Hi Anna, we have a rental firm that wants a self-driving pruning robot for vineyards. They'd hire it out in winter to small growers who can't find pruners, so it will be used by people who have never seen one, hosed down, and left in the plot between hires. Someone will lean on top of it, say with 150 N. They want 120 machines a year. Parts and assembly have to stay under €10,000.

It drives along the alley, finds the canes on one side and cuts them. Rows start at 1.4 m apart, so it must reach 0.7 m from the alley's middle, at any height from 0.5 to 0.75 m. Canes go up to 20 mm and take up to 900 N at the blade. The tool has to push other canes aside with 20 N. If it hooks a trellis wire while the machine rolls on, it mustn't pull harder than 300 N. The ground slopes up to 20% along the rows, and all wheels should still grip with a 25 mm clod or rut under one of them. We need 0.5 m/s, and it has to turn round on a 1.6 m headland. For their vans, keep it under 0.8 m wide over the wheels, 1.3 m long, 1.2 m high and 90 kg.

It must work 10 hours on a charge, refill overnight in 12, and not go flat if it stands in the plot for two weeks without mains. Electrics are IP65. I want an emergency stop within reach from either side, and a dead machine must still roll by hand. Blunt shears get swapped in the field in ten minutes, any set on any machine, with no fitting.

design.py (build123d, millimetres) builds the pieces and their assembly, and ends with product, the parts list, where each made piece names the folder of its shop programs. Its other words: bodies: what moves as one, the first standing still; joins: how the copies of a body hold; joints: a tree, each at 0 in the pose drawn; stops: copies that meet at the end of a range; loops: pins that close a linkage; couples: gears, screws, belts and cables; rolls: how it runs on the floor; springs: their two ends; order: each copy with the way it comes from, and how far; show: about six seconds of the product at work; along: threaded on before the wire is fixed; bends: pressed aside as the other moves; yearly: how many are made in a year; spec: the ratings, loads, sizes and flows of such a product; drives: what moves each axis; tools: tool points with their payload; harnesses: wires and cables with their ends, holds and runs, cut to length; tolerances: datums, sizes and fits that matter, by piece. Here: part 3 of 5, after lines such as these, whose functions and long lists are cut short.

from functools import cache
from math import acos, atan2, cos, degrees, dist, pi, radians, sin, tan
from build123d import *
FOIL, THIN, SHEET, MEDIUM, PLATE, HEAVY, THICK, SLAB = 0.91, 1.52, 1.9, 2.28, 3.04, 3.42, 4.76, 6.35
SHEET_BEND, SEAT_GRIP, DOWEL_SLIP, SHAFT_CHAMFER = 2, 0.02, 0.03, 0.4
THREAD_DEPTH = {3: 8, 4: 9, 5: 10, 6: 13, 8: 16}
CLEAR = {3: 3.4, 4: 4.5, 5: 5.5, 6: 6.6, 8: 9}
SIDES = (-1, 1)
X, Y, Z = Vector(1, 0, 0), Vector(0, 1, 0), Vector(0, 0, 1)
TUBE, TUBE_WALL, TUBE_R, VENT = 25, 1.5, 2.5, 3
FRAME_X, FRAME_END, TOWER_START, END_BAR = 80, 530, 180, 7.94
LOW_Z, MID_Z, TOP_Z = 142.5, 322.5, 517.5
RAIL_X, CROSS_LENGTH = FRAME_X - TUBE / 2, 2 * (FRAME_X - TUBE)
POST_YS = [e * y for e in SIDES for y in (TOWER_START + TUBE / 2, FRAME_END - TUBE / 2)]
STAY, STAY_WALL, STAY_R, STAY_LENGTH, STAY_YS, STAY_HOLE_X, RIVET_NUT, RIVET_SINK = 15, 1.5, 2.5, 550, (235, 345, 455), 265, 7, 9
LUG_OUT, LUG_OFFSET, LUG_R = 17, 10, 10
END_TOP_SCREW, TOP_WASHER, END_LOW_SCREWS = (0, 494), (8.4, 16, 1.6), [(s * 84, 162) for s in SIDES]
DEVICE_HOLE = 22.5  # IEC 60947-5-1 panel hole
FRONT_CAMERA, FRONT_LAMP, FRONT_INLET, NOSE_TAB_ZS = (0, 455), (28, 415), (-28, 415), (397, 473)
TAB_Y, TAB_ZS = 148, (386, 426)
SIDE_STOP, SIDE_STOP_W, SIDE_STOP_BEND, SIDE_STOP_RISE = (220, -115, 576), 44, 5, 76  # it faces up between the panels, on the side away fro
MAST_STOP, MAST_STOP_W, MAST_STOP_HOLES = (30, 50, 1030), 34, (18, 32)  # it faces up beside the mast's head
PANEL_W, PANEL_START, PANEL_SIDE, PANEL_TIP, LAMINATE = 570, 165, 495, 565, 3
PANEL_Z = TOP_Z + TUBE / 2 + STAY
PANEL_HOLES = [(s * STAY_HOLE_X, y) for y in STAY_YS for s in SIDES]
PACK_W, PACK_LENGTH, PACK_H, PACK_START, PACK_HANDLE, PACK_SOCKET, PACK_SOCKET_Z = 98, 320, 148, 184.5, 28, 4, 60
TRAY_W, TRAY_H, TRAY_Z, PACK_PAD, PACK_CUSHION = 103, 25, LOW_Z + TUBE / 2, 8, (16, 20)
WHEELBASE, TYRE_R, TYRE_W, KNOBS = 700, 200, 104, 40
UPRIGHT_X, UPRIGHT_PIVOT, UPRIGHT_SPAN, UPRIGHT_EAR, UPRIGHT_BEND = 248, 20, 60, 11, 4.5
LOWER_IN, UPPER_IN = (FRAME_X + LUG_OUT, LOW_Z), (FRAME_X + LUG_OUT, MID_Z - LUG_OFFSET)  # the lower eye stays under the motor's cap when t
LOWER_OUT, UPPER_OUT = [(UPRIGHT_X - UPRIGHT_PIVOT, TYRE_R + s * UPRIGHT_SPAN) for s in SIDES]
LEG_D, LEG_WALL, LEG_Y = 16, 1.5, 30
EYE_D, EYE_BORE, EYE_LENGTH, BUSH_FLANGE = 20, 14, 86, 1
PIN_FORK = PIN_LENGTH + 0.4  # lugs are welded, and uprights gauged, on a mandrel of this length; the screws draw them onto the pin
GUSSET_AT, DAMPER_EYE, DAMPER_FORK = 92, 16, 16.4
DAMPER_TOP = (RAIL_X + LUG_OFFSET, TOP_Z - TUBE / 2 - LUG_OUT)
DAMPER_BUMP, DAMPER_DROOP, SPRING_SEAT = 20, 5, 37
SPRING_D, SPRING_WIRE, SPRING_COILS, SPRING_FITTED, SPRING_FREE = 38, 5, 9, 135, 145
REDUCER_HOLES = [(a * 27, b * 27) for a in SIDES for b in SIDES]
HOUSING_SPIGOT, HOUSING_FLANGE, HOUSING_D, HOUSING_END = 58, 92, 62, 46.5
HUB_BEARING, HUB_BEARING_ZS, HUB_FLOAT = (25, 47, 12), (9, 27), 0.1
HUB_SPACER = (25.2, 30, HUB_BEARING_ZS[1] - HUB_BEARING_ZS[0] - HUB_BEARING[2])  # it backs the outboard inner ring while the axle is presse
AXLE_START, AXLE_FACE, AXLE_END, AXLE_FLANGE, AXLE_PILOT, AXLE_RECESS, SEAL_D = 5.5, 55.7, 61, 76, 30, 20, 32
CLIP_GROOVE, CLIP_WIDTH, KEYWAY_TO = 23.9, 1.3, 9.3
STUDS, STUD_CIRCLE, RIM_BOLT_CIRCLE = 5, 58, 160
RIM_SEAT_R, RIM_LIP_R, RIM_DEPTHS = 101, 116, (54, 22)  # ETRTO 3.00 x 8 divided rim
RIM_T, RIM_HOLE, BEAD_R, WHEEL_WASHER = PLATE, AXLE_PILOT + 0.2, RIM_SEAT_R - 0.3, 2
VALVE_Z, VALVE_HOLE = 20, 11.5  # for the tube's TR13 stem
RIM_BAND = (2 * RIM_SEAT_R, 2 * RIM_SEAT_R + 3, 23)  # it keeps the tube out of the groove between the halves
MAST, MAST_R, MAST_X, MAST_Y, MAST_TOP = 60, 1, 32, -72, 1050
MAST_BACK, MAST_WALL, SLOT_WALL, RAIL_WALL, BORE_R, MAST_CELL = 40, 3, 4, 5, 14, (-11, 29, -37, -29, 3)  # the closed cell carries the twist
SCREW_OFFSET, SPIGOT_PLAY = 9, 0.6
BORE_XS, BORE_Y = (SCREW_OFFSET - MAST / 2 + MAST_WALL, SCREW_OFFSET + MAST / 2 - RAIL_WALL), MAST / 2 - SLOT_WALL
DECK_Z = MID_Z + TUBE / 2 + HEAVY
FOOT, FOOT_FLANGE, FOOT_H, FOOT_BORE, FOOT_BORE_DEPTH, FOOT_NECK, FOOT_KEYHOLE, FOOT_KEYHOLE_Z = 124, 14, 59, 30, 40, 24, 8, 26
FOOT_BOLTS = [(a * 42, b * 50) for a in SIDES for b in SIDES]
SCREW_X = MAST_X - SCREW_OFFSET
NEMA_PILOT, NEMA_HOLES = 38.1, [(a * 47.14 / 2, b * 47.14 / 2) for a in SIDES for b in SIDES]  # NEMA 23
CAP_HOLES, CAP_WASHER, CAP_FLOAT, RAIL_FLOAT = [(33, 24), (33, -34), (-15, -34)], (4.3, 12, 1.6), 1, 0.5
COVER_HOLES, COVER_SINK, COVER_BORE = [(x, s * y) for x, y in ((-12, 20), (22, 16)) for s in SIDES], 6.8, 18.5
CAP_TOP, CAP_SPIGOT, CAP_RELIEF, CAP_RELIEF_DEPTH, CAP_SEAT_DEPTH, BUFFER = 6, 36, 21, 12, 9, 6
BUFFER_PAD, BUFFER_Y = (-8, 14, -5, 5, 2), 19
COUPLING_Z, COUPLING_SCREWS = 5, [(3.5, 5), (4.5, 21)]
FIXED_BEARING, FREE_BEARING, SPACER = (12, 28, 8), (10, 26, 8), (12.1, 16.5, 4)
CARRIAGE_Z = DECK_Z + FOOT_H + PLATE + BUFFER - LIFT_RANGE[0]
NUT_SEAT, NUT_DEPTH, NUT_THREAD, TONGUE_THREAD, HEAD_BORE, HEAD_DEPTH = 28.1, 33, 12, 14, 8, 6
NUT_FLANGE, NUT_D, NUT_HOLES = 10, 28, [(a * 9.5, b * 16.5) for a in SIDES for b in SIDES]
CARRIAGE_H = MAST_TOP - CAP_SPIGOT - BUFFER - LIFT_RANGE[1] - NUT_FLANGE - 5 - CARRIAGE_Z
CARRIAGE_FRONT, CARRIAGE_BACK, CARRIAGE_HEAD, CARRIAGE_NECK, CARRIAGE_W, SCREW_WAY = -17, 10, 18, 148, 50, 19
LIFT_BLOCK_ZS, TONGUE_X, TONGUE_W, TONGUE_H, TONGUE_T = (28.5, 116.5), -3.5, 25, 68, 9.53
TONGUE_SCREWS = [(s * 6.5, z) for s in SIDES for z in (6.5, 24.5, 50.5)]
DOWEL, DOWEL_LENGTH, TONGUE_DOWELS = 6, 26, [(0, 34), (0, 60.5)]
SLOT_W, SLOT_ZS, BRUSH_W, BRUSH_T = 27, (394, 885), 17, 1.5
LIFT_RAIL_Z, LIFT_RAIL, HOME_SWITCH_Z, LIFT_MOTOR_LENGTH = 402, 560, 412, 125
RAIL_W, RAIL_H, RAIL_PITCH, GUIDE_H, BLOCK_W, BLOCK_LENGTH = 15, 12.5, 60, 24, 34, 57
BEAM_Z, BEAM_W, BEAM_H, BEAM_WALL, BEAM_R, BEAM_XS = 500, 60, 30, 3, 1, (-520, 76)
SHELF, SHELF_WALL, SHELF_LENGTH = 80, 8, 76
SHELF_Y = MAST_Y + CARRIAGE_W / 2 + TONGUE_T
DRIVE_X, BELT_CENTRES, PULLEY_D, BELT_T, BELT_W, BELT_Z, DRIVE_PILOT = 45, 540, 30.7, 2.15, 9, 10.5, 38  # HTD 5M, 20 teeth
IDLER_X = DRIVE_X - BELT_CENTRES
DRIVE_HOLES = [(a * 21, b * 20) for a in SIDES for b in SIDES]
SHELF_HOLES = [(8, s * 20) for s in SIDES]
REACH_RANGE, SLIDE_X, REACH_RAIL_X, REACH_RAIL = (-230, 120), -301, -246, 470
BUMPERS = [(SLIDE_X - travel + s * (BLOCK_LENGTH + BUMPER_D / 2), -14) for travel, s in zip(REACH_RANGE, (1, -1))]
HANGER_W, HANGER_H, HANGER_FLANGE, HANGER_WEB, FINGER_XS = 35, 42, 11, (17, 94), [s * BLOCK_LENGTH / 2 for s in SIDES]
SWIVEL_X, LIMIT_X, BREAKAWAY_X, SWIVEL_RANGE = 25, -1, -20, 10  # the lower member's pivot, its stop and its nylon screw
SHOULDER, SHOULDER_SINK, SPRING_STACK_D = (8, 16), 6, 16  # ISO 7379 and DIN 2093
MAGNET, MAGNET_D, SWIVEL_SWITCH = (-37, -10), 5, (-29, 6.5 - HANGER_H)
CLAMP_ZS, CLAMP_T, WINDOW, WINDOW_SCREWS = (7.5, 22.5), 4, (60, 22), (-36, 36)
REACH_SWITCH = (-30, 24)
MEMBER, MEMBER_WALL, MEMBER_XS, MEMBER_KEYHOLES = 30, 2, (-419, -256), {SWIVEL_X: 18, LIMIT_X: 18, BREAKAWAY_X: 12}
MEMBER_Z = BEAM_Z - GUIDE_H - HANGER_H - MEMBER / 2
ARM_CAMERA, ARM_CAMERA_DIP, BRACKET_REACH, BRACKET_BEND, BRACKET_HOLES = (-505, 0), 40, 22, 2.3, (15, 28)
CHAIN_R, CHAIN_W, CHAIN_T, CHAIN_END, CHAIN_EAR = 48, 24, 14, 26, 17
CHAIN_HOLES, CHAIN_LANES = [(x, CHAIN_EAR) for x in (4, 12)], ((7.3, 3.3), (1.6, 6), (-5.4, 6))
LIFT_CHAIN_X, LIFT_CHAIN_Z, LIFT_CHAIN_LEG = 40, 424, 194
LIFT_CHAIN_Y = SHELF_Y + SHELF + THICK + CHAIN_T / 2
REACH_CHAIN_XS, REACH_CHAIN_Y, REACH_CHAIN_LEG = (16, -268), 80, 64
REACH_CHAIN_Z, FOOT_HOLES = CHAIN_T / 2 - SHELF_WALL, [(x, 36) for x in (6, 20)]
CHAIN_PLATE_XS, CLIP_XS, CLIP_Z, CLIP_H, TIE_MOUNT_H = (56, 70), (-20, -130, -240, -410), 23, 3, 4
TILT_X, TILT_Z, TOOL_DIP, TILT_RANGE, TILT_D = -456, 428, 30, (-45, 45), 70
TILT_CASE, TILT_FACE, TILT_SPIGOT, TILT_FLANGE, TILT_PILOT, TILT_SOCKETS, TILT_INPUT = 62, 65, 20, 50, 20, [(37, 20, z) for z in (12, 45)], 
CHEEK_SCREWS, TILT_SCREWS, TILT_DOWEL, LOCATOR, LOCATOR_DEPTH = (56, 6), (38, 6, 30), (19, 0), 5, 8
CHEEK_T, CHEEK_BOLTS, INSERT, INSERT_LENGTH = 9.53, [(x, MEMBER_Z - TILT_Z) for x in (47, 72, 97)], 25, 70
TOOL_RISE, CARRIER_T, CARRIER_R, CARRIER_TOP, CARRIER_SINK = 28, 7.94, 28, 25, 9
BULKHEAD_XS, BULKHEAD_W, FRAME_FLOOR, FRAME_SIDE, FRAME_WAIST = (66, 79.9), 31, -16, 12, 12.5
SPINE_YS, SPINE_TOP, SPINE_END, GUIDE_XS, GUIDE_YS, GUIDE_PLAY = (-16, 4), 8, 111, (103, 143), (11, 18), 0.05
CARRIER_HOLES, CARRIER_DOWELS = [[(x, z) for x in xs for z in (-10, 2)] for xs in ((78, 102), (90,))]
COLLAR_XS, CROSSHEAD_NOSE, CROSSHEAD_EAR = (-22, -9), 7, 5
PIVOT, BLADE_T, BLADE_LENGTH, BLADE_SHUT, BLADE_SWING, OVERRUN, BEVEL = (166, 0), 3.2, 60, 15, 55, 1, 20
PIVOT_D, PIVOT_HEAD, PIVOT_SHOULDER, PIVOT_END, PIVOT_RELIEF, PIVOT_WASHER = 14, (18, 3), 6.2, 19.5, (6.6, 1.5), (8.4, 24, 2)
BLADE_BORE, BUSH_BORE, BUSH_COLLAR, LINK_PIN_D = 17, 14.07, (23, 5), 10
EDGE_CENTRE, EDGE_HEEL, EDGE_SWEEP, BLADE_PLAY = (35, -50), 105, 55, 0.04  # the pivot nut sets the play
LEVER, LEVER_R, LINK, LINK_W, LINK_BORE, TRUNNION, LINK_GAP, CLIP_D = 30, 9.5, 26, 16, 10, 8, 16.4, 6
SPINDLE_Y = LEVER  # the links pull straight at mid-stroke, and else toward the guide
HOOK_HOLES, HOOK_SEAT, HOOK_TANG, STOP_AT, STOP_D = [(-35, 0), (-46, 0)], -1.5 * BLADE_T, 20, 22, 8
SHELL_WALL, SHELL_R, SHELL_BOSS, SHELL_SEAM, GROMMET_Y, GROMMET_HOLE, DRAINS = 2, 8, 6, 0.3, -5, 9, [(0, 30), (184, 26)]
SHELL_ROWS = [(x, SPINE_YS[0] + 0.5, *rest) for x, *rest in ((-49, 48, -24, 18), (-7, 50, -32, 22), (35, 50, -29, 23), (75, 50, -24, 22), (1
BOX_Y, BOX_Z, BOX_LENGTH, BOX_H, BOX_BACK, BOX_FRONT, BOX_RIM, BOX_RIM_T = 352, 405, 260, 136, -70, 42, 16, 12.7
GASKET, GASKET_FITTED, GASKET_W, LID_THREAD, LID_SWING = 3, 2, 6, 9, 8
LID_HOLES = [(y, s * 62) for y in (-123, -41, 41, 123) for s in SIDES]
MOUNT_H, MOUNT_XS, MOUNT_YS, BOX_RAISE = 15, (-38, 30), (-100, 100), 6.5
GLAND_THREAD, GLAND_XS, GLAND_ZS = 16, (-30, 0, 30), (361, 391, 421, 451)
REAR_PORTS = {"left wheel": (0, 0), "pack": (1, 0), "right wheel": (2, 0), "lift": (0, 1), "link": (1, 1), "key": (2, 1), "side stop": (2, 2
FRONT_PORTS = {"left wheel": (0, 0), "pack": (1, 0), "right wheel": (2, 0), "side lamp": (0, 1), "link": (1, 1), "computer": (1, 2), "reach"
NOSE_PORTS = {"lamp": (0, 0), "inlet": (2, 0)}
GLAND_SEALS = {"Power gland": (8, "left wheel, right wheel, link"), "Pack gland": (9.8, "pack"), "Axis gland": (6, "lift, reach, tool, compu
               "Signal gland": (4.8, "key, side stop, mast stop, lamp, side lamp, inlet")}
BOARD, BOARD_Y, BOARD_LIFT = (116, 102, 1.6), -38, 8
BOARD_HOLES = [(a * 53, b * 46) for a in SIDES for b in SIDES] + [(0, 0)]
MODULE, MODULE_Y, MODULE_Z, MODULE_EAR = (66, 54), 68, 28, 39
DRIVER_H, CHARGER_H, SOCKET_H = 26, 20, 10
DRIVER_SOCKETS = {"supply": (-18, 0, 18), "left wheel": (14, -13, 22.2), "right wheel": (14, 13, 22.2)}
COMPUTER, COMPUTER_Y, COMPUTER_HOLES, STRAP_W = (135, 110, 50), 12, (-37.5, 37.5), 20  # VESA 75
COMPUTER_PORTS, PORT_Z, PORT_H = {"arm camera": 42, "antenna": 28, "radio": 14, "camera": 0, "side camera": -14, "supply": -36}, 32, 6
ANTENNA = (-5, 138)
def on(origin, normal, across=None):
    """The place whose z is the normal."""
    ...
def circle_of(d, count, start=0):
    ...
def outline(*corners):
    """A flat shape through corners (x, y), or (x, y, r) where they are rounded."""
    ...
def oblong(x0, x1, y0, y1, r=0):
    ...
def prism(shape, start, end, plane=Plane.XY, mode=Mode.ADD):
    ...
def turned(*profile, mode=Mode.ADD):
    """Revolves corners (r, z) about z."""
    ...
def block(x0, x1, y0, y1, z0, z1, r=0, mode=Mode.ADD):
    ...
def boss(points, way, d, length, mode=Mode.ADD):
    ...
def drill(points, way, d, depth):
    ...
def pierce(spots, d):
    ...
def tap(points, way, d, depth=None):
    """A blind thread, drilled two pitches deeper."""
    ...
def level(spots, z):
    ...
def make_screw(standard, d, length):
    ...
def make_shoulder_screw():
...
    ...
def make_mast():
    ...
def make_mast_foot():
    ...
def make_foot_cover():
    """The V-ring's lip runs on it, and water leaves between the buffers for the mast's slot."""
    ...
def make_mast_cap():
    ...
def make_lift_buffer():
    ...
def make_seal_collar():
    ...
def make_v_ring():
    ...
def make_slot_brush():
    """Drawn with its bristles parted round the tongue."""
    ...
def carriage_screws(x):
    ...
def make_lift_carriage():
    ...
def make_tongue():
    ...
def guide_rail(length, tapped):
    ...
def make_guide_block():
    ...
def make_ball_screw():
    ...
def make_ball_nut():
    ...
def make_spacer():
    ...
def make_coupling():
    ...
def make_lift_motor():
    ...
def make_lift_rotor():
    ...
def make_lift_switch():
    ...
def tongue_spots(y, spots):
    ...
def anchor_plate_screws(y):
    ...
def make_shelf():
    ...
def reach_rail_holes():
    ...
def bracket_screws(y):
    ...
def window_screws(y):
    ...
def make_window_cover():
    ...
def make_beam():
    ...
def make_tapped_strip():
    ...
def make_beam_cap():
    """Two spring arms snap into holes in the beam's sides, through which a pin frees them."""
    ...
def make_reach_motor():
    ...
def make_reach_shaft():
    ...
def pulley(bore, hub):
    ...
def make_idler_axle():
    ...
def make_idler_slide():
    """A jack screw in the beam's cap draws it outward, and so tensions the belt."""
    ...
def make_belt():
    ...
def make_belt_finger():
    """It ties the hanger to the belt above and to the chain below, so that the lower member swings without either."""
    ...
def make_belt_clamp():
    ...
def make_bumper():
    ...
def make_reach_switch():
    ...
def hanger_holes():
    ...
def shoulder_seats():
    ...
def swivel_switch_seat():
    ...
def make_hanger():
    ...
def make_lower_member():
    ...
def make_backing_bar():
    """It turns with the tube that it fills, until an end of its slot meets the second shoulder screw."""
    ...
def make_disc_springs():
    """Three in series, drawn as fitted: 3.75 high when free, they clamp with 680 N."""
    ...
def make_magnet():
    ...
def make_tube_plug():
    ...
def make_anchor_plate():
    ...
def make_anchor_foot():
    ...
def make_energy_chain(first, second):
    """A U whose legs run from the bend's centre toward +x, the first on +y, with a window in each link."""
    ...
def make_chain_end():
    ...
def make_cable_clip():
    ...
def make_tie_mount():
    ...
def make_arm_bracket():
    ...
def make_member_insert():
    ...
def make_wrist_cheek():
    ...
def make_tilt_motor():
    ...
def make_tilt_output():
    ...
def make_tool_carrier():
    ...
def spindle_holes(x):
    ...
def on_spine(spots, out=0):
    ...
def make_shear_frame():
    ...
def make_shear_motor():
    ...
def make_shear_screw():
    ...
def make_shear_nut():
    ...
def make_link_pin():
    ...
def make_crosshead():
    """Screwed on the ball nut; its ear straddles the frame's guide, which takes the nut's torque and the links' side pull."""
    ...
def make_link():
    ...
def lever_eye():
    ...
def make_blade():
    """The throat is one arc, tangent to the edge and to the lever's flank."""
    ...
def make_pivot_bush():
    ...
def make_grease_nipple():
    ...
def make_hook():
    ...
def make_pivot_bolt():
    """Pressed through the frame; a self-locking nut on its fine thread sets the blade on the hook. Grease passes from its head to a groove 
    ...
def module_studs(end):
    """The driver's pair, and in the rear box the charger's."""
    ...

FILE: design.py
def clinch_holes(end):
    """Points, direction and size of the holes for standoffs, studs and nuts."""
    return [([(end * (BOARD_Y + x), y, 0) for x, y in BOARD_HOLES], Z, 4.2), (level(module_studs(end), 0), Z, 4),
            ([(y, -BOX_H / 2, x - BOX_BACK) for y in MOUNT_YS for x in MOUNT_XS], Y, 6.4)]


def box_shell(end):
    with BuildPart() as shell:
        prism(channel(BOX_H, BOX_FRONT - BOX_BACK, SHEET, SHEET_BEND), -BOX_LENGTH / 2, BOX_LENGTH / 2, Plane.YZ)
        for hole in clinch_holes(end):
            drill(*hole, SHEET)
    return shell.part


def make_rear_box():
    return box_shell(-1)


def make_front_box():
    return box_shell(1)


def port_spots(ports):
    return [(GLAND_XS[column], GLAND_ZS[row]) for column, row in ports.values()]


def box_wall(glands):
    back, h = BOX_BACK + SHEET, BOX_H / 2 - SHEET
    with BuildPart() as wall:
        prism(outline((back, -h, SHEET_BEND), (BOX_FRONT, -h), (BOX_FRONT, h), (back, h, SHEET_BEND)), -THICK / 2, THICK / 2)
        for x, z in glands:
            pierce([(x, z - BOX_Z)], GLAND_THREAD)  # M16 x 1.5, EN 60423
    return wall.part


def make_blank_wall():
    return box_wall([])


def make_rear_wall():
    return box_wall(port_spots(REAR_PORTS))


def make_front_wall():
    return box_wall(port_spots(FRONT_PORTS))


def make_nose_wall():
    return box_wall(port_spots(NOSE_PORTS))


def lid_shape(inset=0, r=2):
    a, b = BOX_LENGTH / 2 - inset, BOX_H / 2 - inset
    return oblong(-a, a, -b, b, r)


def gasket_seat(play=0):
    return lid_shape(BOX_RIM - GASKET_W + play, 8 - play)


@cache
def make_box_rim():
    """The lid lands on its face, and squeezes the gasket in the rebate by a third."""
    with BuildPart() as rim:
        prism(lid_shape(), 0, BOX_RIM_T)
        prism(lid_shape(BOX_RIM, 3), 0, BOX_RIM_T, mode=Mode.SUBTRACT)
        prism(gasket_seat(), BOX_RIM_T - GASKET_FITTED, BOX_RIM_T, mode=Mode.SUBTRACT)
        tap(level(LID_HOLES, BOX_RIM_T), -Z, 4, LID_THREAD)
    return rim.part


@cache
def make_lid_gasket():
    with BuildPart() as gasket:
        prism(gasket_seat(0.3), 0, GASKET)
        prism(lid_shape(BOX_RIM, 3), 0, GASKET, mode=Mode.SUBTRACT)
    return gasket.part


@cache
def make_box_lid():
    with BuildPart() as lid:
        prism(lid_shape(), 0, SHEET)
        pierce(LID_HOLES, CLEAR[4])
    return lid.part


@cache
def make_rubber_mount():
    with BuildPart() as mount:
        turned((2.5, 0), (7.5, 0), (7.5, MOUNT_H), (2.5, MOUNT_H), (2.5, MOUNT_H + 6), (0, MOUNT_H + 6), (0, 6), (2.5, 6))
    return mount.part


@cache
def make_power_board():
    with BuildPart() as board:
        block(-BOARD[0] / 2, BOARD[0] / 2, -BOARD[1] / 2, BOARD[1] / 2, 0, BOARD[2])
        pierce(BOARD_HOLES, 3.2)
    return board.part


def module(high, sockets):
    """A finned case with two ears and Mini-Fit sockets."""
    a, b = MODULE[0] / 2, MODULE[1] / 2
    with BuildPart() as case:
        block(-MODULE_EAR - 6, MODULE_EAR + 6, -b, b, 0, 2, 3)
        block(-a, a, -b, b, 2, high)
        with Locations((0, 0, 2)), GridLocations(6, MODULE[1], 10, 2):
            Box(3, 6, high, align=(Align.CENTER, Align.CENTER, Align.MIN), mode=Mode.SUBTRACT)
        pierce([(s * MODULE_EAR, 0) for s in SIDES], CLEAR[4])
        for x, y, wide in sockets.values():
            block(x - 6, x + 6, y - wide / 2 - 1.2, y + wide / 2 + 1.2, high, high + SOCKET_H)
            block(x - 5, x + 5, y - wide / 2 - 0.2, y + wide / 2 + 0.2, high + 1, high + SOCKET_H, mode=Mode.SUBTRACT)
    return case.part


def make_computer():
    """A sealed, finned case with an M12 socket and five SMA jacks in its end."""
    a, b, high = COMPUTER[0] / 2, COMPUTER[1] / 2, COMPUTER[2]
    with BuildPart() as case:
        block(-a, a, -b, b, 0, high, 4)
        with Locations((0, 0, high)), GridLocations(8, 0, 15, 1):
            Box(5, COMPUTER[1], 16, mode=Mode.SUBTRACT)
        drill([(x, y, 0) for x in COMPUTER_HOLES for y in COMPUTER_HOLES], Z, 4, THREAD_DEPTH[4])
        for name, y in COMPUTER_PORTS.items():
            boss([(a, y, PORT_Z)], X, 15 if name == "supply" else 6.4, PORT_H)
    return case.part


@cache
def make_wheel_driver():
    return module(DRIVER_H, DRIVER_SOCKETS)


@cache
def panel_device(*head):
    """A sealed unit with an M22 barrel behind its head."""
    with BuildPart() as device:
        turned((0, -18), (11, -18), (11, 0), *head)
    return device.part


def make_camera():
    return panel_device((14, 0), (14, 14, 2), (9, 14), (7, 10), (0, 11))


def make_lamp():
    return panel_device((15, 0), (16, 10), (14, 10), (9, 14, 8), (0, 14))


def make_stop_button():
    return panel_device((15, 0), (15, 7), (9, 7), (9, 14), (19, 14), (19, 23, 6), (0, 24))


def make_key_switch():
    return panel_device((14.5, 0), (14.5, 6, 1), (8, 6), (8, 12, 1), (0, 12))


def make_charge_socket():
    return panel_device((14.5, 0), (14.5, 3), (11, 3), (11, 4), (13, 4), (13, 17, 2), (0, 17))


def make_antenna():
    return panel_device((22, 0), (22, 12, 8), (0, 14))


def make_top_tab():
    with BuildPart() as tab:
        block(-20, 20, -20, TOWER_START + 12 - ANTENNA[1], 0, HEAVY, 6)
        pierce([(0, 0)], DEVICE_HOLE)
    return tab.part


# ---- Fasteners by their use; screws without a lock nut or wedge washer, and the journal nut, get medium threadlocker

SCREWS = {
    "Pivot screw": ("ISO4762", 8, 16), "Damper bolt": ("ISO4762", 8, 35), "Reducer screw": ("ISO4762", 6, 22), "Wheel screw": ("ISO4017", 8, 16),
    "Rim bolt": ("ISO4017", 6, 16), "Top screw": ("ISO7380", 8, 12), "Plate screw": ("ISO7380", 6, 10), "Panel screw": ("ISO7380", 5, 16),
    "Foot bolt": ("ISO4017", 8, 30), "Mast screw": ("ISO7380", 5, 12), "Cap screw": ("ISO7380", 4, 16), "Lift rail screw": ("ISO4762", 5, 12),
    "Cover screw": ("ISO10642", 3, 10), "Lift motor screw": ("ISO4762", 4, 12), "Carriage screw": ("ISO4762", 4, 25), "Flange screw": ("ISO4762", 5, 20),
    "Tongue screw": ("ISO7380", 6, 30), "Shelf screw": ("ISO4762", 5, 16), "Drive screw": ("ISO4762", 5, 22), "Reach rail screw": ("ISO4762", 4, 16),
    "Idler screw": ("ISO7380", 5, 20), "Set screw": ("ISO4026", 4, 6), "Hanger screw": ("ISO4762", 4, 16), "Finger screw": ("ISO7380", 4, 10),
    "Clamp screw": ("ISO4762", 3, 10), "Sensor screw": ("ISO4762", 3, 12), "Switch screw": ("ISO4762", 3, 16), "Anchor screw": ("ISO4762", 3, 18),
    "Anchor plate screw": ("ISO7380", 4, 12), "Bracket screw": ("ISO7380", 3, 6), "Cheek bolt": ("ISO4762", 6, 25), "Cheek screw": ("ISO4762", 4, 16),
    "Tilt screw": ("ISO10642", 4, 16), "Carrier screw": ("ISO4762", 5, 16), "Spindle screw": ("ISO4762", 3, 20), "Hook screw": ("ISO7380", 5, 12),
    "Jack screw": ("ISO7380", 3, 20), "Window screw": ("ISO7380", 3, 5), "Coupling screw": ("ISO4026", 4, 6), "Stop screw": ("ISO7380", 5, 10),
    "Anchor foot screw": ("ISO7380", 4, 16), "Computer screw": ("ISO7380", 4, 10),
    "Shell screw": ("ISO4762", 3, 12), "Lid screw": ("ISO7380", 4, 10), "Mount screw": ("ISO7380", 5, 8), "Board screw": ("ISO4762", 3, 6),
}


def screw(name):
    return make_screw(*SCREWS[name])


# ---- Where things stand

ACROSS, FLIP = Rot(90, 0, 0), Rot(180, 0, 0)
HALF_TURN = {-1: Rot(0, 0, 180), 1: Rot(0, 0, 0)}
END_NAMES, SIDE_NAMES = {-1: "rear", 1: "front"}, {-1: "left", 1: "right"}
CORNER_SIGNS = [(side, end) for end in SIDES for side in SIDES]
CORNERS = [Pos(0, end * WHEELBASE / 2) * HALF_TURN[side] for side, end in CORNER_SIGNS]
PIVOTS = (LOWER_IN, LOWER_OUT, UPPER_IN, UPPER_OUT)


def pivot_at(point):
    return Pos(point[0], 0, point[1])


def aimed(start, end):
    """At the first pivot, with x toward the second."""
    return pivot_at(start) * Rot(0, -degrees(atan2(end[1] - start[1], end[0] - start[0])), 0)


def spot(place, x=0, y=0, z=0):
    return (place * Pos(x, y, z)).position


def way(place, direction):
    return spot(place, *direction) - spot(place)


LOWER_ARM, UPPER_ARM = aimed(LOWER_IN, LOWER_OUT), aimed(UPPER_IN, UPPER_OUT)
DAMPER_FOOT = tuple(spot(UPPER_ARM, GUSSET_AT - LUG_OFFSET, 0, HEAVY / 2 + LUG_OUT))[::2]
DAMPER, DAMPER_LENGTH = aimed(DAMPER_FOOT, DAMPER_TOP) * Rot(0, 90, 0), dist(DAMPER_FOOT, DAMPER_TOP)
PIVOT_LUG_Y, DAMPER_LUG_Y = (PIN_FORK + HEAVY) / 2, (DAMPER_FORK + HEAVY) / 2
STRAIGHT_LUGS = [on((FRAME_X, s * PIVOT_LUG_Y, LOW_Z), -Y, X) for s in SIDES]
FRAME_LUGS = [*[on((FRAME_X, s * PIVOT_LUG_Y, MID_Z), Y, X) for s in SIDES], *[on((RAIL_X, s * DAMPER_LUG_Y, TOP_Z - TUBE / 2), -Y, -Z) for s in SIDES]]
HUBS = [c * Pos(UPRIGHT_X, 0, TYRE_R) * Rot(0, 90, 0) for c in CORNERS]
WHEELS = [h * Pos(0, 0, AXLE_FACE + RIM_T) for h in HUBS]
END_FACES = [on((0, e * FRAME_END, 0), Y * e, X * -e) for e in SIDES]
PANELS = [Pos(0, 0, PANEL_Z) * HALF_TURN[e] for e in SIDES]
TRAYS = [on((0, e * (PACK_START - THIN), TRAY_Z), Z, Y * e) for e in SIDES]
KEY_TAB, SIDE_TAB = on((FRAME_X, -TAB_Y, TAB_ZS[0]), X, -Y), on((-FRAME_X, TAB_Y, sum(TAB_ZS) / 2), -X, Y)
STOP_TAB = on(SIDE_STOP, Z, Y) * Pos(-stop_tab_reach(), 0, -THICK - SIDE_STOP_RISE)
STOP_BRACKET = on((SCREW_X + MAST_STOP[0], MAST_Y + MAST / 2, MAST_STOP[2]), -Z, Y)
COMPUTER_SEAT = on((TUBE_R + HEAVY - FRAME_X, COMPUTER_Y, (LOW_Z + MID_Z) / 2), X, Y)
ANTENNA_TAB = Pos(*ANTENNA, TOP_Z + TUBE / 2)

BOXES = [on((BOX_BACK, e * BOX_Y, BOX_Z), X, Y) for e in SIDES]
BOX_MOUTHS = [b * Pos(0, 0, BOX_FRONT - BOX_BACK) for b in BOXES]
BOARDS = [b * Pos(e * BOARD_Y, 0, BOARD_LIFT) * HALF_TURN[e] for b, e in zip(BOXES, SIDES)]
DRIVERS = [b * Pos(e * MODULE_Y, -MODULE_Z, SHEET) * HALF_TURN[e] for b, e in zip(BOXES, SIDES)]
CHARGER = BOXES[0] * Pos(-MODULE_Y, MODULE_Z, SHEET) * HALF_TURN[-1]
BOX_FLOOR, WALL_Y = BOX_Z - BOX_H / 2, (BOX_LENGTH - THICK) / 2
STRAPS = [Pos(0, e * BOX_Y + y, BOX_FLOOR - MOUNT_H - HEAVY) for e in SIDES for y in MOUNT_YS]
MOUNTS = [p * Pos(x, 0, HEAVY) for p in STRAPS for x in MOUNT_XS]
GLANDS = {(e, name): on((x, e * (BOX_Y - BOX_LENGTH / 2), z), Y * -e, X) for e, ports in zip(SIDES, (REAR_PORTS, FRONT_PORTS)) for name, (x, z) in zip(ports, port_spots(ports))}
GLANDS |= {(1, name): on((x, BOX_Y + BOX_LENGTH / 2, z), Y, X) for name, (x, z) in zip(NOSE_PORTS, port_spots(NOSE_PORTS))}
GLAND_PORTS = {kind: [port for port in GLANDS if port[1] in names.split(", ")] for kind, (_, names) in GLAND_SEALS.items()}
GLAND_COPIES = {port: f"{kind}-{n}" for kind, ports in GLAND_PORTS.items() for n, port in enumerate(ports, 1)}

COLUMN, CARRIAGE, BEAM = Pos(SCREW_X, MAST_Y, DECK_Z), Pos(SCREW_X, MAST_Y, CARRIAGE_Z), Pos(0, 0, BEAM_Z)
CAP, LIFT_RAIL_X = Pos(SCREW_X, MAST_Y, MAST_TOP), SCREW_X + BORE_XS[1]
FIXED_SEATS = [COLUMN * Pos(0, 0, FOOT_H - k * FIXED_BEARING[2]) for k in (2, 1)]
DRIVE, HANGER = BEAM * Pos(DRIVE_X, 0, -SHELF_WALL), BEAM * Pos(SLIDE_X, 0, -GUIDE_H)
SHOULDERS = [HANGER * on(p, -Z) * Pos(0, 0, SHOULDER[1] - SHOULDER_SINK) for p in shoulder_seats()]
SWIVEL_SENSOR = HANGER * on(swivel_switch_seat(), -Y, X)

BRACKET = BEAM * on((ARM_CAMERA[0], BEAM_W / 2, ARM_CAMERA[1]), X.rotate(Axis.Y, -ARM_CAMERA_DIP), Y)
CHAIN_ENDS = [*[on((LIFT_CHAIN_X, LIFT_CHAIN_Y + y, LIFT_CHAIN_Z), -Y, -Z) for y in (2 * CHAIN_R, 0)],
              *[on((x, REACH_CHAIN_Y, BEAM_Z + REACH_CHAIN_Z - z), Z, -X) for x, z in zip(REACH_CHAIN_XS, (0, 2 * CHAIN_R))]]
CLIPS = [BEAM * on((x, BEAM_W / 2, CLIP_Z), Y, X) for x in CLIP_XS]
TIE_MOUNTS = [*[("Cross tube-5", on((x, -TOWER_START, MID_Z), Y, Z)) for x in (-28, -45)], ("Upper post-1", on((-FRAME_X, POST_YS[0], 485), -X, Y)),
              ("Mast-1", on((MAST_X + MAST / 2, MAST_Y, 400), X, Y)), ("Belt finger-1", HANGER * on((0, HANGER_W / 2 + PLATE, 14 - HANGER_H), Y, X)),
              ("Upper post-2", on((RAIL_X, -TOWER_START, 435), Y, X)), ("Stop tab-1", STOP_TAB * on((55, 0, 0), -Z, X)),
              *[("Mast-1", on((MAST_X + MAST / 2, MAST_Y + 20, z), X, Z)) for z in range(510, 931, 140)],
              *[("Longeron-3", on((-CROSS_LENGTH / 2, y, MID_Z), X, Z)) for y in (120, 136, 152)]]
REACH_CHAIN_LONG = REACH_CHAIN_LEG + REACH_CHAIN_XS[0] - REACH_CHAIN_XS[1]
TUBE_PLUG = on((MEMBER_XS[1], 0, MEMBER_Z), -X, Y)
WRIST = Pos(TILT_X, MEMBER / 2, TILT_Z) * ACROSS
FLANGE = Pos(TILT_X, MEMBER / 2 - TILT_FACE, TILT_Z) * Rot(0, 0, 180) * Rot(0, TOOL_DIP, 0)
CARRIER, TOOL = FLANGE * Pos(0, CARRIER_T) * ACROSS, FLANGE * Pos(0, CARRIER_T - SPINE_YS[0], TOOL_RISE)
BLADE = Pos(*PIVOT) * Rot(0, 0, BLADE_SHUT - BLADE_SWING)
LEVER_EYE = spot(BLADE, *lever_eye())
NUT_X = LEVER_EYE.X - (LINK ** 2 - (LEVER_EYE.Y - SPINDLE_Y) ** 2) ** 0.5
LINKS = TOOL * Pos(NUT_X, SPINDLE_Y) * Rot(0, 0, degrees(atan2(LEVER_EYE.Y - SPINDLE_Y, LEVER_EYE.X - NUT_X)))
PIVOT_STACK = TOOL * Pos(*PIVOT, BLADE_T / 2 + BUSH_COLLAR[1] + BLADE_PLAY)
SPINDLE = TOOL * on((BULKHEAD_XS[0], SPINDLE_Y, 0), X, Y)
GROMMET = TOOL * on((SHELL_ROWS[0][0], GROMMET_Y, 0), X)

# Each camera, lamp and button: its place on the outside of a sheet, and that sheet's thickness
DEVICES = {
    "Camera-1": (END_FACES[1] * Pos(*FRONT_CAMERA, HEAVY), HEAVY),
    "Camera-2": (on((-FRAME_X - HEAVY, TAB_Y, TAB_ZS[1]), -X, Y), HEAVY),
    "Camera-3": (BRACKET * Pos(BRACKET_REACH, 0) * FLIP * Rot(0, 0, 30), MEDIUM),
    "Lamp-1": (END_FACES[1] * Pos(*FRONT_LAMP, HEAVY), HEAVY),
    "Lamp-2": (on((-FRAME_X - HEAVY, TAB_Y, TAB_ZS[0]), -X, Y), HEAVY),
    "Stop button-1": (on(SIDE_STOP, Z, X), THICK),
    "Stop button-2": (STOP_BRACKET * Pos(MAST_STOP[1], 0) * FLIP, HEAVY),
    "Charge socket-1": (END_FACES[1] * Pos(*FRONT_INLET, HEAVY), HEAVY),
    "Key switch-1": (on((FRAME_X + HEAVY, -TAB_Y, TAB_ZS[0]), X, Y), HEAVY),
    "Antenna-1": (ANTENNA_TAB * Pos(0, 0, HEAVY), HEAVY),
}


def devices(name):
    return [place for copy, (place, _) in DEVICES.items() if copy.startswith(name)]


if __name__ == "__main__":
    assembly = Compound(children=[
        *[Pos(s * RAIL_X, 0, z) * ACROSS * make_longeron() for z in (LOW_Z, MID_Z) for s in SIDES],  # Longeron
        *[Pos(s * RAIL_X, e * (FRAME_END + TOWER_START) / 2, TOP_Z) * ACROSS * make_top_rail() for s, e in CORNER_SIGNS],  # Top rail
        *[Pos(s * RAIL_X, y, (LOW_Z + MID_Z) / 2) * HALF_TURN[-s] * make_lower_post() for y in POST_YS for s in SIDES],  # Lower post
        *[Pos(s * RAIL_X, y, (MID_Z + TOP_Z) / 2) * HALF_TURN[-s] * make_upper_post() for y in POST_YS for s in SIDES],  # Upper post
        *[on((0, y, z), X, -Z) * make_cross_tube() for z in (LOW_Z, MID_Z, TOP_Z) for y in POST_YS],  # Cross tube
        *[p * on((0, y, -STAY / 2), X, Z) * make_panel_stay() for p in PANELS for y in STAY_YS],  # Panel stay
        *[c * place * make_lug() for c in CORNERS for place in FRAME_LUGS],  # Lug
        *[c * place * make_straight_lug() for c in CORNERS for place in STRAIGHT_LUGS],  # Straight lug
        *[f * make_lower_end_bar() for f in END_FACES],  # Lower end bar
        *[f * make_upper_end_bar() for f in END_FACES],  # Upper end bar
        *[p * make_box_strap() for p in STRAPS],  # Box strap
        Pos(0, MAST_Y, DECK_Z - HEAVY) * make_deck(),  # Deck-1
        SIDE_TAB * make_side_tab(),  # Side tab-1
        KEY_TAB * make_key_tab(),  # Key tab-1
        STOP_TAB * make_stop_tab(),  # Stop tab-1
        *[COMPUTER_SEAT * Pos(x, 0, -HEAVY) * make_computer_strap() for x in COMPUTER_HOLES],  # Computer strap
        ANTENNA_TAB * make_top_tab(),  # Top tab-1
        END_FACES[1] * make_nose_tab(),  # Nose tab-1
        CHAIN_ENDS[0] * Pos(0, 0, -CHAIN_T / 2) * make_anchor_block(),  # Anchor block-1
        *[t * make_tray() for t in TRAYS],  # Tray
        *[t * Pos(THIN, 0, THIN) * make_battery_pack() for t in TRAYS],  # Battery pack
        *[f * Pos(0, TRAY_Z + THIN + PACK_H / 2, END_BAR) * FLIP * make_pack_pad() for f in END_FACES],  # Pack pad
        *[p * on((0, 0, 0), -X, Y) * make_pack_cushion() for p in STRAPS],  # Pack cushion
        END_FACES[0] * Pos(0, 0, END_BAR) * make_rear_plate(),  # Rear plate-1
        END_FACES[1] * Pos(0, 0, END_BAR) * make_front_plate(),  # Front plate-1
        *[f * Pos(*END_TOP_SCREW, END_BAR + PLATE) * make_ring(*TOP_WASHER) for f in END_FACES],  # Top washer
        *[f * Pos(*END_TOP_SCREW, END_BAR + PLATE + TOP_WASHER[2]) * screw("Top screw") for f in END_FACES],  # Top screw
        *[f * Pos(*p, END_BAR + PLATE) * screw("Plate screw") for f in END_FACES for p in END_LOW_SCREWS],  # Plate screw
        *[p * make_panel_backing() for p in PANELS],  # Panel backing
        *[p * Pos(0, 0, MEDIUM) * make_solar_panel() for p in PANELS],  # Solar panel
        *[p * Pos(*h, MEDIUM + LAMINATE) * screw("Panel screw") for p in PANELS for h in PANEL_HOLES],  # Panel screw
        *[p * Pos(*h) * make_rivet_nut() for p in PANELS for h in PANEL_HOLES],  # Rivet nut

        *[c * LOWER_ARM * Pos(0, s * LEG_Y) * ACROSS * make_lower_wishbone_tube() for c in CORNERS for s in SIDES],  # Lower wishbone tube
        *[c * UPPER_ARM * Pos(0, s * LEG_Y) * ACROSS * make_upper_wishbone_tube() for c in CORNERS for s in SIDES],  # Upper wishbone tube
        *[c * pivot_at(p) * ACROSS * make_wishbone_eye() for c in CORNERS for p in PIVOTS],  # Wishbone eye
        *[c * UPPER_ARM * Pos(GUSSET_AT, 0) * make_gusset() for c in CORNERS],  # Gusset
        *[c * UPPER_ARM * on((GUSSET_AT, s * DAMPER_LUG_Y, HEAVY / 2), -Y, Z) * make_lug() for c in CORNERS for s in SIDES],  # Lug
        *[c * pivot_at(p) * on((0, s * EYE_LENGTH / 2, 0), Y * s) * make_bush() for c in CORNERS for p in PIVOTS for s in SIDES],  # Bush
        *[c * pivot_at(p) * ACROSS * make_pivot_pin() for c in CORNERS for p in PIVOTS],  # Pivot pin
        *[c * pivot_at(p) * on((0, s * (PIN_FORK / 2 + HEAVY), 0), Y * s) * screw("Pivot screw") for c in CORNERS for p in PIVOTS for s in SIDES],  # Pivot screw
        *[c * DAMPER * make_damper_body(DAMPER_LENGTH) for c in CORNERS],  # Damper body
        *[c * DAMPER * make_damper_rod() for c in CORNERS],  # Damper rod
        *[c * DAMPER * Pos(0, 0, SPRING_SEAT) * make_coil_spring() for c in CORNERS],  # Coil spring
        *[c * DAMPER * Pos(0, 0, SPRING_SEAT - 4) * Rot(0, 0, 90) * make_clip(12, SPRING_D, 4, 12) for c in CORNERS],  # Retainer
        *[c * pivot_at(p) * on((0, DAMPER_FORK / 2 + HEAVY, 0), Y) * screw("Damper bolt") for c in CORNERS for p in (DAMPER_TOP, DAMPER_FOOT)],  # Damper bolt
        *[c * pivot_at(p) * on((0, -DAMPER_FORK / 2 - HEAVY, 0), -Y) * make_lock_nut(8) for c in CORNERS for p in (DAMPER_TOP, DAMPER_FOOT)],  # Damper nut
        *[h * Pos(0, 0, HEAVY) * FLIP * make_upright() for h in HUBS],  # Upright
        *[h * make_hub_housing() for h in HUBS],  # Hub housing
        *[h * Pos(0, 0, z) * make_outer_ring(*HUB_BEARING) for h in HUBS for z in HUB_BEARING_ZS],  # Hub bearing outer
        *[h * Pos(0, 0, z) * make_inner_ring(*HUB_BEARING) for h in HUBS for z in HUB_BEARING_ZS],  # Hub bearing inner
        *[h * Pos(0, 0, HUB_BEARING_ZS[1] - HUB_SPACER[2]) * make_hub_spacer() for h in HUBS],  # Hub spacer
        *[h * Pos(0, 0, HOUSING_END - 7) * make_ring(SEAL_D, HUB_BEARING[1], 7) for h in HUBS],  # Lip seal
        *[h * make_stub_axle() for h in HUBS],  # Stub axle
        *[h * Pos(0, 0, HUB_BEARING_ZS[0] - 1.2) * make_clip(CLIP_GROOVE, 30, 1.2, 4) for h in HUBS],  # Circlip
        *[h * Pos(0, 0, AXLE_END) * make_blanking_plug(AXLE_RECESS, 8) for h in HUBS],  # Hub cap
        *[h * make_wheel_reducer() for h in HUBS],  # Wheel reducer
        *[h * make_reducer_output() for h in HUBS],  # Reducer output
        *[h * make_wheel_stator() for h in HUBS],  # Wheel stator
        *[h * make_wheel_rotor() for h in HUBS],  # Wheel rotor
        *[h * HALF_TURN[-s * e] * make_wheel_brake() for h, (s, e) in zip(HUBS, CORNER_SIGNS)],  # Brake and encoder
        *[h * Pos(*p, -8) * FLIP * screw("Reducer screw") for h in HUBS for p in REDUCER_HOLES],  # Reducer screw
        *[w * FLIP * make_inner_rim() for w in WHEELS],  # Inner rim
        *[w * make_outer_rim() for w in WHEELS],  # Outer rim
        *[w * Pos(0, 0, (RIM_DEPTHS[1] - RIM_DEPTHS[0]) / 2) * make_tyre() for w in WHEELS],  # Tyre
        *[w * on((-RIM_SEAT_R, 0, -VALVE_Z), X) * make_valve() for w in WHEELS],  # Tyre valve
        *[w * Pos(0, 0, -RIM_BAND[2] / 2) * make_ring(*RIM_BAND) for w in WHEELS],  # Rim band
        *[w * Pos(*p, RIM_T) * screw("Rim bolt") for w in WHEELS for p in circle_of(RIM_BOLT_CIRCLE, STUDS)],  # Rim bolt
        *[w * Pos(*p, -RIM_T) * FLIP * make_lock_nut(6) for w in WHEELS for p in circle_of(RIM_BOLT_CIRCLE, STUDS)],  # Rim nut
        *[w * Pos(*p, RIM_T) * make_ring(8.7, 16.6, WHEEL_WASHER) for w in WHEELS for p in circle_of(STUD_CIRCLE, STUDS)],  # Wheel washer
        *[w * Pos(*p, RIM_T + WHEEL_WASHER) * screw("Wheel screw") for w in WHEELS for p in circle_of(STUD_CIRCLE, STUDS)],  # Wheel screw

        COLUMN * make_mast_foot(),  # Mast foot-1
        *[Pos(x, MAST_Y + y, DECK_Z + FOOT_FLANGE) * screw("Foot bolt") for x, y in FOOT_BOLTS],  # Foot bolt
        *[Pos(x, MAST_Y + y, DECK_Z - HEAVY) * FLIP * make_lock_nut(8) for x, y in FOOT_BOLTS],  # Foot nut
        COLUMN * make_mast(),  # Mast-1
        *[COLUMN * on(p, out) * screw("Mast screw") for points, out in foot_screws() for p in points],  # Mast screw
        CAP * make_mast_cap(),  # Mast cap-1
        *[CAP * Pos(*p, CAP_TOP) * make_ring(*CAP_WASHER) for p in CAP_HOLES],  # Cap washer
        *[CAP * Pos(*p, CAP_TOP + CAP_WASHER[2]) * screw("Cap screw") for p in CAP_HOLES],  # Cap screw
        STOP_BRACKET * make_stop_bracket(),  # Stop bracket-1
        *[COLUMN * on(p, Y) * screw("Stop screw") for p in stop_screws(MAST / 2 + HEAVY)],  # Stop screw
        *[CARRIAGE * Pos(TONGUE_X, (MAST + BRUSH_T) / 2) * HALF_TURN[s] * ACROSS * make_slot_brush() for s in SIDES],  # Slot brush
        COLUMN * on((SCREW_OFFSET - MAST / 2, 0, FOOT_KEYHOLE_Z), -X) * make_blanking_plug(FOOT_KEYHOLE, MAST_WALL),  # Mast plug-1
        *[p * make_outer_ring(*FIXED_BEARING) for p in FIXED_SEATS],  # Thrust bearing outer
        *[p * make_inner_ring(*FIXED_BEARING) for p in FIXED_SEATS],  # Thrust bearing inner
        CAP * Pos(0, 0, -CAP_SPIGOT) * make_outer_ring(*FREE_BEARING),  # Top bearing outer-1
        CAP * Pos(0, 0, -CAP_SPIGOT) * make_inner_ring(*FREE_BEARING),  # Top bearing inner-1
        COLUMN * Pos(0, 0, FOOT_H) * make_foot_cover(),  # Foot cover-1
        *[COLUMN * Pos(*p, FOOT_H + PLATE) * screw("Cover screw") for p in COVER_HOLES],  # Cover screw
        *[p * Pos(0, s * BUFFER_Y) * make_lift_buffer() for p in (COLUMN * Pos(0, 0, FOOT_H + PLATE), CAP * Pos(0, 0, -CAP_SPIGOT - BUFFER)) for s in SIDES],  # Lift buffer
        COLUMN * Pos(0, 0, FOOT_H) * make_seal_collar(),  # Seal collar-1
        COLUMN * Pos(0, 0, FOOT_H + PLATE) * make_v_ring(),  # V-ring-1
        COLUMN * make_ball_screw(),  # Ball screw-1
        FIXED_SEATS[0] * Pos(0, 0, -SPACER[2]) * make_spacer(),  # Spacer-1
        FIXED_SEATS[0] * Pos(0, 0, -SPACER[2]) * FLIP * make_nut(12, 18, 6),  # Journal nut-1
        COLUMN * Pos(0, 0, COUPLING_Z) * make_coupling(),  # Coupling-1
        *[COLUMN * on((-flat - 6, 0, COUPLING_Z + z), -X) * screw("Coupling screw") for flat, z in COUPLING_SCREWS],  # Coupling screw
        COLUMN * make_lift_motor(),  # Lift motor-1
        COLUMN * make_lift_rotor(),  # Lift rotor-1
        *[COLUMN * Pos(*p, -5) * FLIP * screw("Lift motor screw") for p in NEMA_HOLES],  # Lift motor screw
        on((MAST_X - MAST / 2, MAST_Y, HOME_SWITCH_Z), -X) * make_lift_switch(),  # Lift sensor-1
        on((LIFT_RAIL_X, MAST_Y, LIFT_RAIL_Z + LIFT_RAIL / 2), -X, Z) * guide_rail(LIFT_RAIL, True),  # Lift rail-1
        *[COLUMN * on(p, X) * make_ring(5.3, 10, 1) for p in lift_rail_screws()],  # Rail washer
        *[COLUMN * on(p, X) * Pos(0, 0, 1) * screw("Lift rail screw") for p in lift_rail_screws()],  # Lift rail screw
        *[on((LIFT_RAIL_X, MAST_Y, CARRIAGE_Z + z), -X, Z) * make_guide_block() for z in LIFT_BLOCK_ZS],  # Lift block
        CARRIAGE * make_lift_carriage(),  # Lift carriage-1
        *[CARRIAGE * on(p, -X) * screw("Carriage screw") for p in carriage_screws(CARRIAGE_FRONT + HEAD_DEPTH)],  # Carriage screw
        CARRIAGE * Pos(0, 0, CARRIAGE_H) * make_ball_nut(),  # Ball nut-1
        *[CARRIAGE * Pos(*p, CARRIAGE_H + NUT_FLANGE) * screw("Flange screw") for p in NUT_HOLES],  # Flange screw
        CARRIAGE * on((TONGUE_X, CARRIAGE_W / 2, 0), Y, -X) * make_tongue(),  # Tongue-1

        BEAM * make_shelf(),  # Shelf-1
        *[BEAM * on(p, Y) * screw("Tongue screw") for p in tongue_spots(SHELF_Y + SHELF_WALL, TONGUE_SCREWS)],  # Tongue screw
        *[BEAM * on(p, -Y) * make_dowel() for p in tongue_spots(SHELF_Y + SHELF_WALL, TONGUE_DOWELS)],  # Dowel
        BEAM * make_beam(),  # Beam-1
        *[BEAM * on((x, 0, BEAM_H / 2), X * s, Y * s) * make_beam_cap() for x, s in zip(BEAM_XS, SIDES)],  # Beam cap
        BEAM * Pos(0, 0, BEAM_WALL) * make_tapped_strip(),  # Tapped strip-1
        *[BEAM * Pos(*p, -SHELF_WALL) * FLIP * screw("Shelf screw") for p in SHELF_HOLES],  # Shelf screw
        DRIVE * make_reach_motor(),  # Reach motor-1
        DRIVE * make_reach_shaft(),  # Reach shaft-1
        *[DRIVE * Pos(*p, -5) * FLIP * screw("Drive screw") for p in DRIVE_HOLES],  # Drive screw
        BEAM * Pos(DRIVE_X, 0) * pulley(8.02, True),  # Drive pulley-1
        BEAM * on((DRIVE_X + 9.5, 0, 3), X) * screw("Set screw"),  # Set screw-1
        BEAM * Pos(IDLER_X, 0) * pulley(10.06, False),  # Idler pulley-1
        BEAM * Pos(IDLER_X, 0) * make_idler_axle(),  # Idler axle-1
        BEAM * Pos(IDLER_X, 0, -1) * FLIP * screw("Idler screw"),  # Idler screw-1
        BEAM * Pos(IDLER_X, 0, -1) * make_ring(5.3, 10, 1),  # Idler washer-1
        BEAM * Pos(IDLER_X, 0, BEAM_WALL) * make_idler_slide(),  # Idler slide-1
        BEAM * on((BEAM_XS[0] - 3, 0, BEAM_WALL + THICK / 2), -X) * screw("Jack screw"),  # Jack screw-1
        BEAM * on((SLIDE_X, BEAM_W / 2, BEAM_H / 2), Y, X) * make_window_cover(),  # Window cover-1
        *[BEAM * on(p, Y) * screw("Window screw") for p in window_screws(BEAM_W / 2 + FOIL)],  # Window screw
        BEAM * Pos(DRIVE_X - BELT_CENTRES / 2, 0, BELT_Z) * make_belt(),  # Belt-1
        BEAM * on((SLIDE_X, HANGER_W / 2, 0), Y, -X) * make_belt_finger(),  # Belt finger-1
        BEAM * Pos(SLIDE_X, PULLEY_D / 2) * ACROSS * make_belt_clamp(),  # Belt clamp-1
        *[BEAM * on((SLIDE_X, HANGER_W / 2 + PLATE, z), Y) * screw("Clamp screw") for z in CLAMP_ZS],  # Clamp screw
        *[HANGER * on((x, HANGER_W / 2 + PLATE, -HANGER_FLANGE / 2), Y) * screw("Finger screw") for x in FINGER_XS],  # Finger screw
        BEAM * Pos(REACH_RAIL_X, 0) * FLIP * guide_rail(REACH_RAIL, False),  # Reach rail-1
        *[BEAM * Pos(*p, 5.3 - RAIL_H) * FLIP * screw("Reach rail screw") for p in reach_rail_holes()],  # Reach rail screw
        *[BEAM * Pos(SLIDE_X + s * BLOCK_LENGTH / 2, 0) * FLIP * make_guide_block() for s in SIDES],  # Reach block
        *[BEAM * Pos(*p) * FLIP * make_bumper() for p in BUMPERS],  # Bumper
        BEAM * Pos(*REACH_SWITCH) * FLIP * make_reach_switch(),  # Reach sensor-1
        BEAM * Pos(*REACH_SWITCH, -9) * FLIP * screw("Sensor screw"),  # Sensor screw-1
        HANGER * make_hanger(),  # Hanger-1
        *[HANGER * Pos(*p, -HANGER_FLANGE) * FLIP * screw("Hanger screw") for p in hanger_holes()],  # Hanger screw
        Pos(0, 0, MEMBER_Z) * make_lower_member(),  # Lower member-1
        TUBE_PLUG * make_tube_plug(),  # Tube plug-1
        HANGER * Pos(0, 0, -HANGER_H - MEMBER_WALL) * make_backing_bar(),  # Backing bar-1
        *[p * FLIP * make_disc_springs() for p in SHOULDERS],  # Disc spring stack
        *[p * make_shoulder_screw() for p in SHOULDERS],  # Member screw
        HANGER * Pos(BREAKAWAY_X, 0, -HANGER_H - MEMBER_WALL - THICK) * FLIP * make_screw("ISO7380", 6, 16),  # Breakaway screw-1
        HANGER * Pos(*MAGNET, -HANGER_H - MEMBER_WALL) * make_magnet(),  # Magnet-1
        SWIVEL_SENSOR * make_reach_switch(),  # Breakaway sensor-1
        SWIVEL_SENSOR * Pos(0, 0, 9) * screw("Switch screw"),  # Switch screw-1
        *[p * make_cable_clip() for p in CLIPS],  # Cable clip
        *[p * make_tie_mount() for _, p in TIE_MOUNTS],  # Tie mount
        BRACKET * make_arm_bracket(),  # Arm bracket-1
        *[BEAM * on(p, Y) * screw("Bracket screw") for p in bracket_screws(BEAM_W / 2 + MEDIUM)],  # Bracket screw
        BEAM * Pos(0, SHELF_Y + SHELF + THICK) * ACROSS * make_anchor_plate(),  # Anchor plate-1
        *[BEAM * on(p, Y) * screw("Anchor plate screw") for p in anchor_plate_screws(SHELF_Y + SHELF + THICK)],  # Anchor plate screw
        BEAM * Pos(0, 0, -SHELF_WALL - SLAB) * make_anchor_foot(),  # Anchor foot-1
        *[BEAM * Pos(*p) * screw("Anchor foot screw") for p in FOOT_HOLES],  # Anchor foot screw
        *[p * make_chain_end() for p in CHAIN_ENDS],  # Chain end
        *[p * on((*h, s * CHAIN_T / 2), Z * s) * screw("Anchor screw") for p, s in zip(CHAIN_ENDS, (1, -1, 1, 1)) for h in CHAIN_HOLES],  # Anchor screw
        CHAIN_ENDS[0] * on((CHAIN_END + LIFT_CHAIN_LEG, 0, CHAIN_R), Y, -X) * make_energy_chain(LIFT_CHAIN_LEG, LIFT_CHAIN_LEG),  # Lift energy chain-1
        CHAIN_ENDS[3] * on((CHAIN_END + REACH_CHAIN_LEG, 0, CHAIN_R), Y, -X) * make_energy_chain(REACH_CHAIN_LONG, REACH_CHAIN_LEG),  # Reach energy chain-1

        WRIST * Pos(0, MEMBER_Z - TILT_Z, MEMBER_WALL) * make_member_insert(),  # Member insert-1
        WRIST * make_wrist_cheek(),  # Wrist cheek-1
        *[WRIST * Pos(*p, -CHEEK_T) * FLIP * screw("Cheek bolt") for p in CHEEK_BOLTS],  # Cheek bolt
        *[WRIST * Pos(*p, -CHEEK_T) * FLIP * screw("Cheek screw") for p in circle_of(*CHEEK_SCREWS)],  # Cheek screw

        WRIST * make_tilt_motor(),  # Tilt motor-1
        FLANGE * ACROSS * make_tilt_output(),  # Tilt output-1
        CARRIER * make_tool_carrier(),  # Tool carrier-1
        *[CARRIER * Pos(*p) * FLIP * screw("Tilt screw") for p in circle_of(*TILT_SCREWS)],  # Tilt screw
        CARRIER * Pos(*TILT_DOWEL, 1) * make_hard_dowel(LOCATOR, 14),  # Carrier dowel-1
        *[TOOL * on(p, Y) * make_hard_dowel(LOCATOR, 14) for p in on_spine(CARRIER_DOWELS, 7)],  # Carrier dowel
        *[TOOL * on(p, -Y) * screw("Carrier screw") for p in on_spine(CARRIER_HOLES, CARRIER_T)],  # Carrier screw
        TOOL * make_shear_frame(),  # Shear frame-1
        SPINDLE * make_shear_motor(),  # Shear motor-1
        SPINDLE * make_shear_screw(),  # Shear spindle-1
        TOOL * on((NUT_X + COLLAR_XS[0], SPINDLE_Y, 0), X) * make_shear_nut(),  # Shear nut-1
        TOOL * Pos(NUT_X, SPINDLE_Y) * make_crosshead(),  # Crosshead-1
        *[TOOL * on(p, X) * screw("Spindle screw") for p in spindle_holes(BULKHEAD_XS[1])],  # Spindle screw
        *[LINKS * Pos(0, 0, s * (LINK_GAP + SLAB) / 2) * make_link() for s in SIDES],  # Link
        *[LINKS * Pos(x, 0, s * (LINK_GAP + SLAB) / 2 - 3) * make_ring(TRUNNION, LINK_BORE + 0.04, 6) for s in SIDES for x in (0, LINK)],  # Link bush
        LINKS * Pos(LINK, 0) * make_link_pin(),  # Link pin-1
        *[LINKS * on((x, 0, s * (LINK_GAP / 2 + SLAB + 0.2)), Z * s, -Y) * make_clip(CLIP_D, 12, 0.7, 5.2) for x in (0, LINK) for s in SIDES],  # E-clip
        TOOL * BLADE * Pos(0, 0, -BLADE_T / 2) * make_blade(),  # Blade-1
        TOOL * Pos(*PIVOT, HOOK_SEAT) * make_hook(),  # Hook-1
        *[TOOL * Pos(*PIVOT) * Pos(*p, -BLADE_T / 2) * screw("Hook screw") for p in HOOK_HOLES],  # Hook screw
        TOOL * Pos(PIVOT[0] - STOP_AT, 0, FRAME_FLOOR) * make_hard_dowel(STOP_D, 18),  # Stop dowel-1
        TOOL * Pos(*PIVOT) * make_pivot_bolt(),  # Pivot bolt-1
        TOOL * Pos(*PIVOT, FRAME_FLOOR - PIVOT_HEAD[1]) * FLIP * make_grease_nipple(),  # Grease nipple-1
        TOOL * BLADE * Pos(0, 0, -BLADE_T / 2) * make_pivot_bush(),  # Pivot bush-1
        PIVOT_STACK * make_ring(*PIVOT_WASHER),  # Thrust washer-1
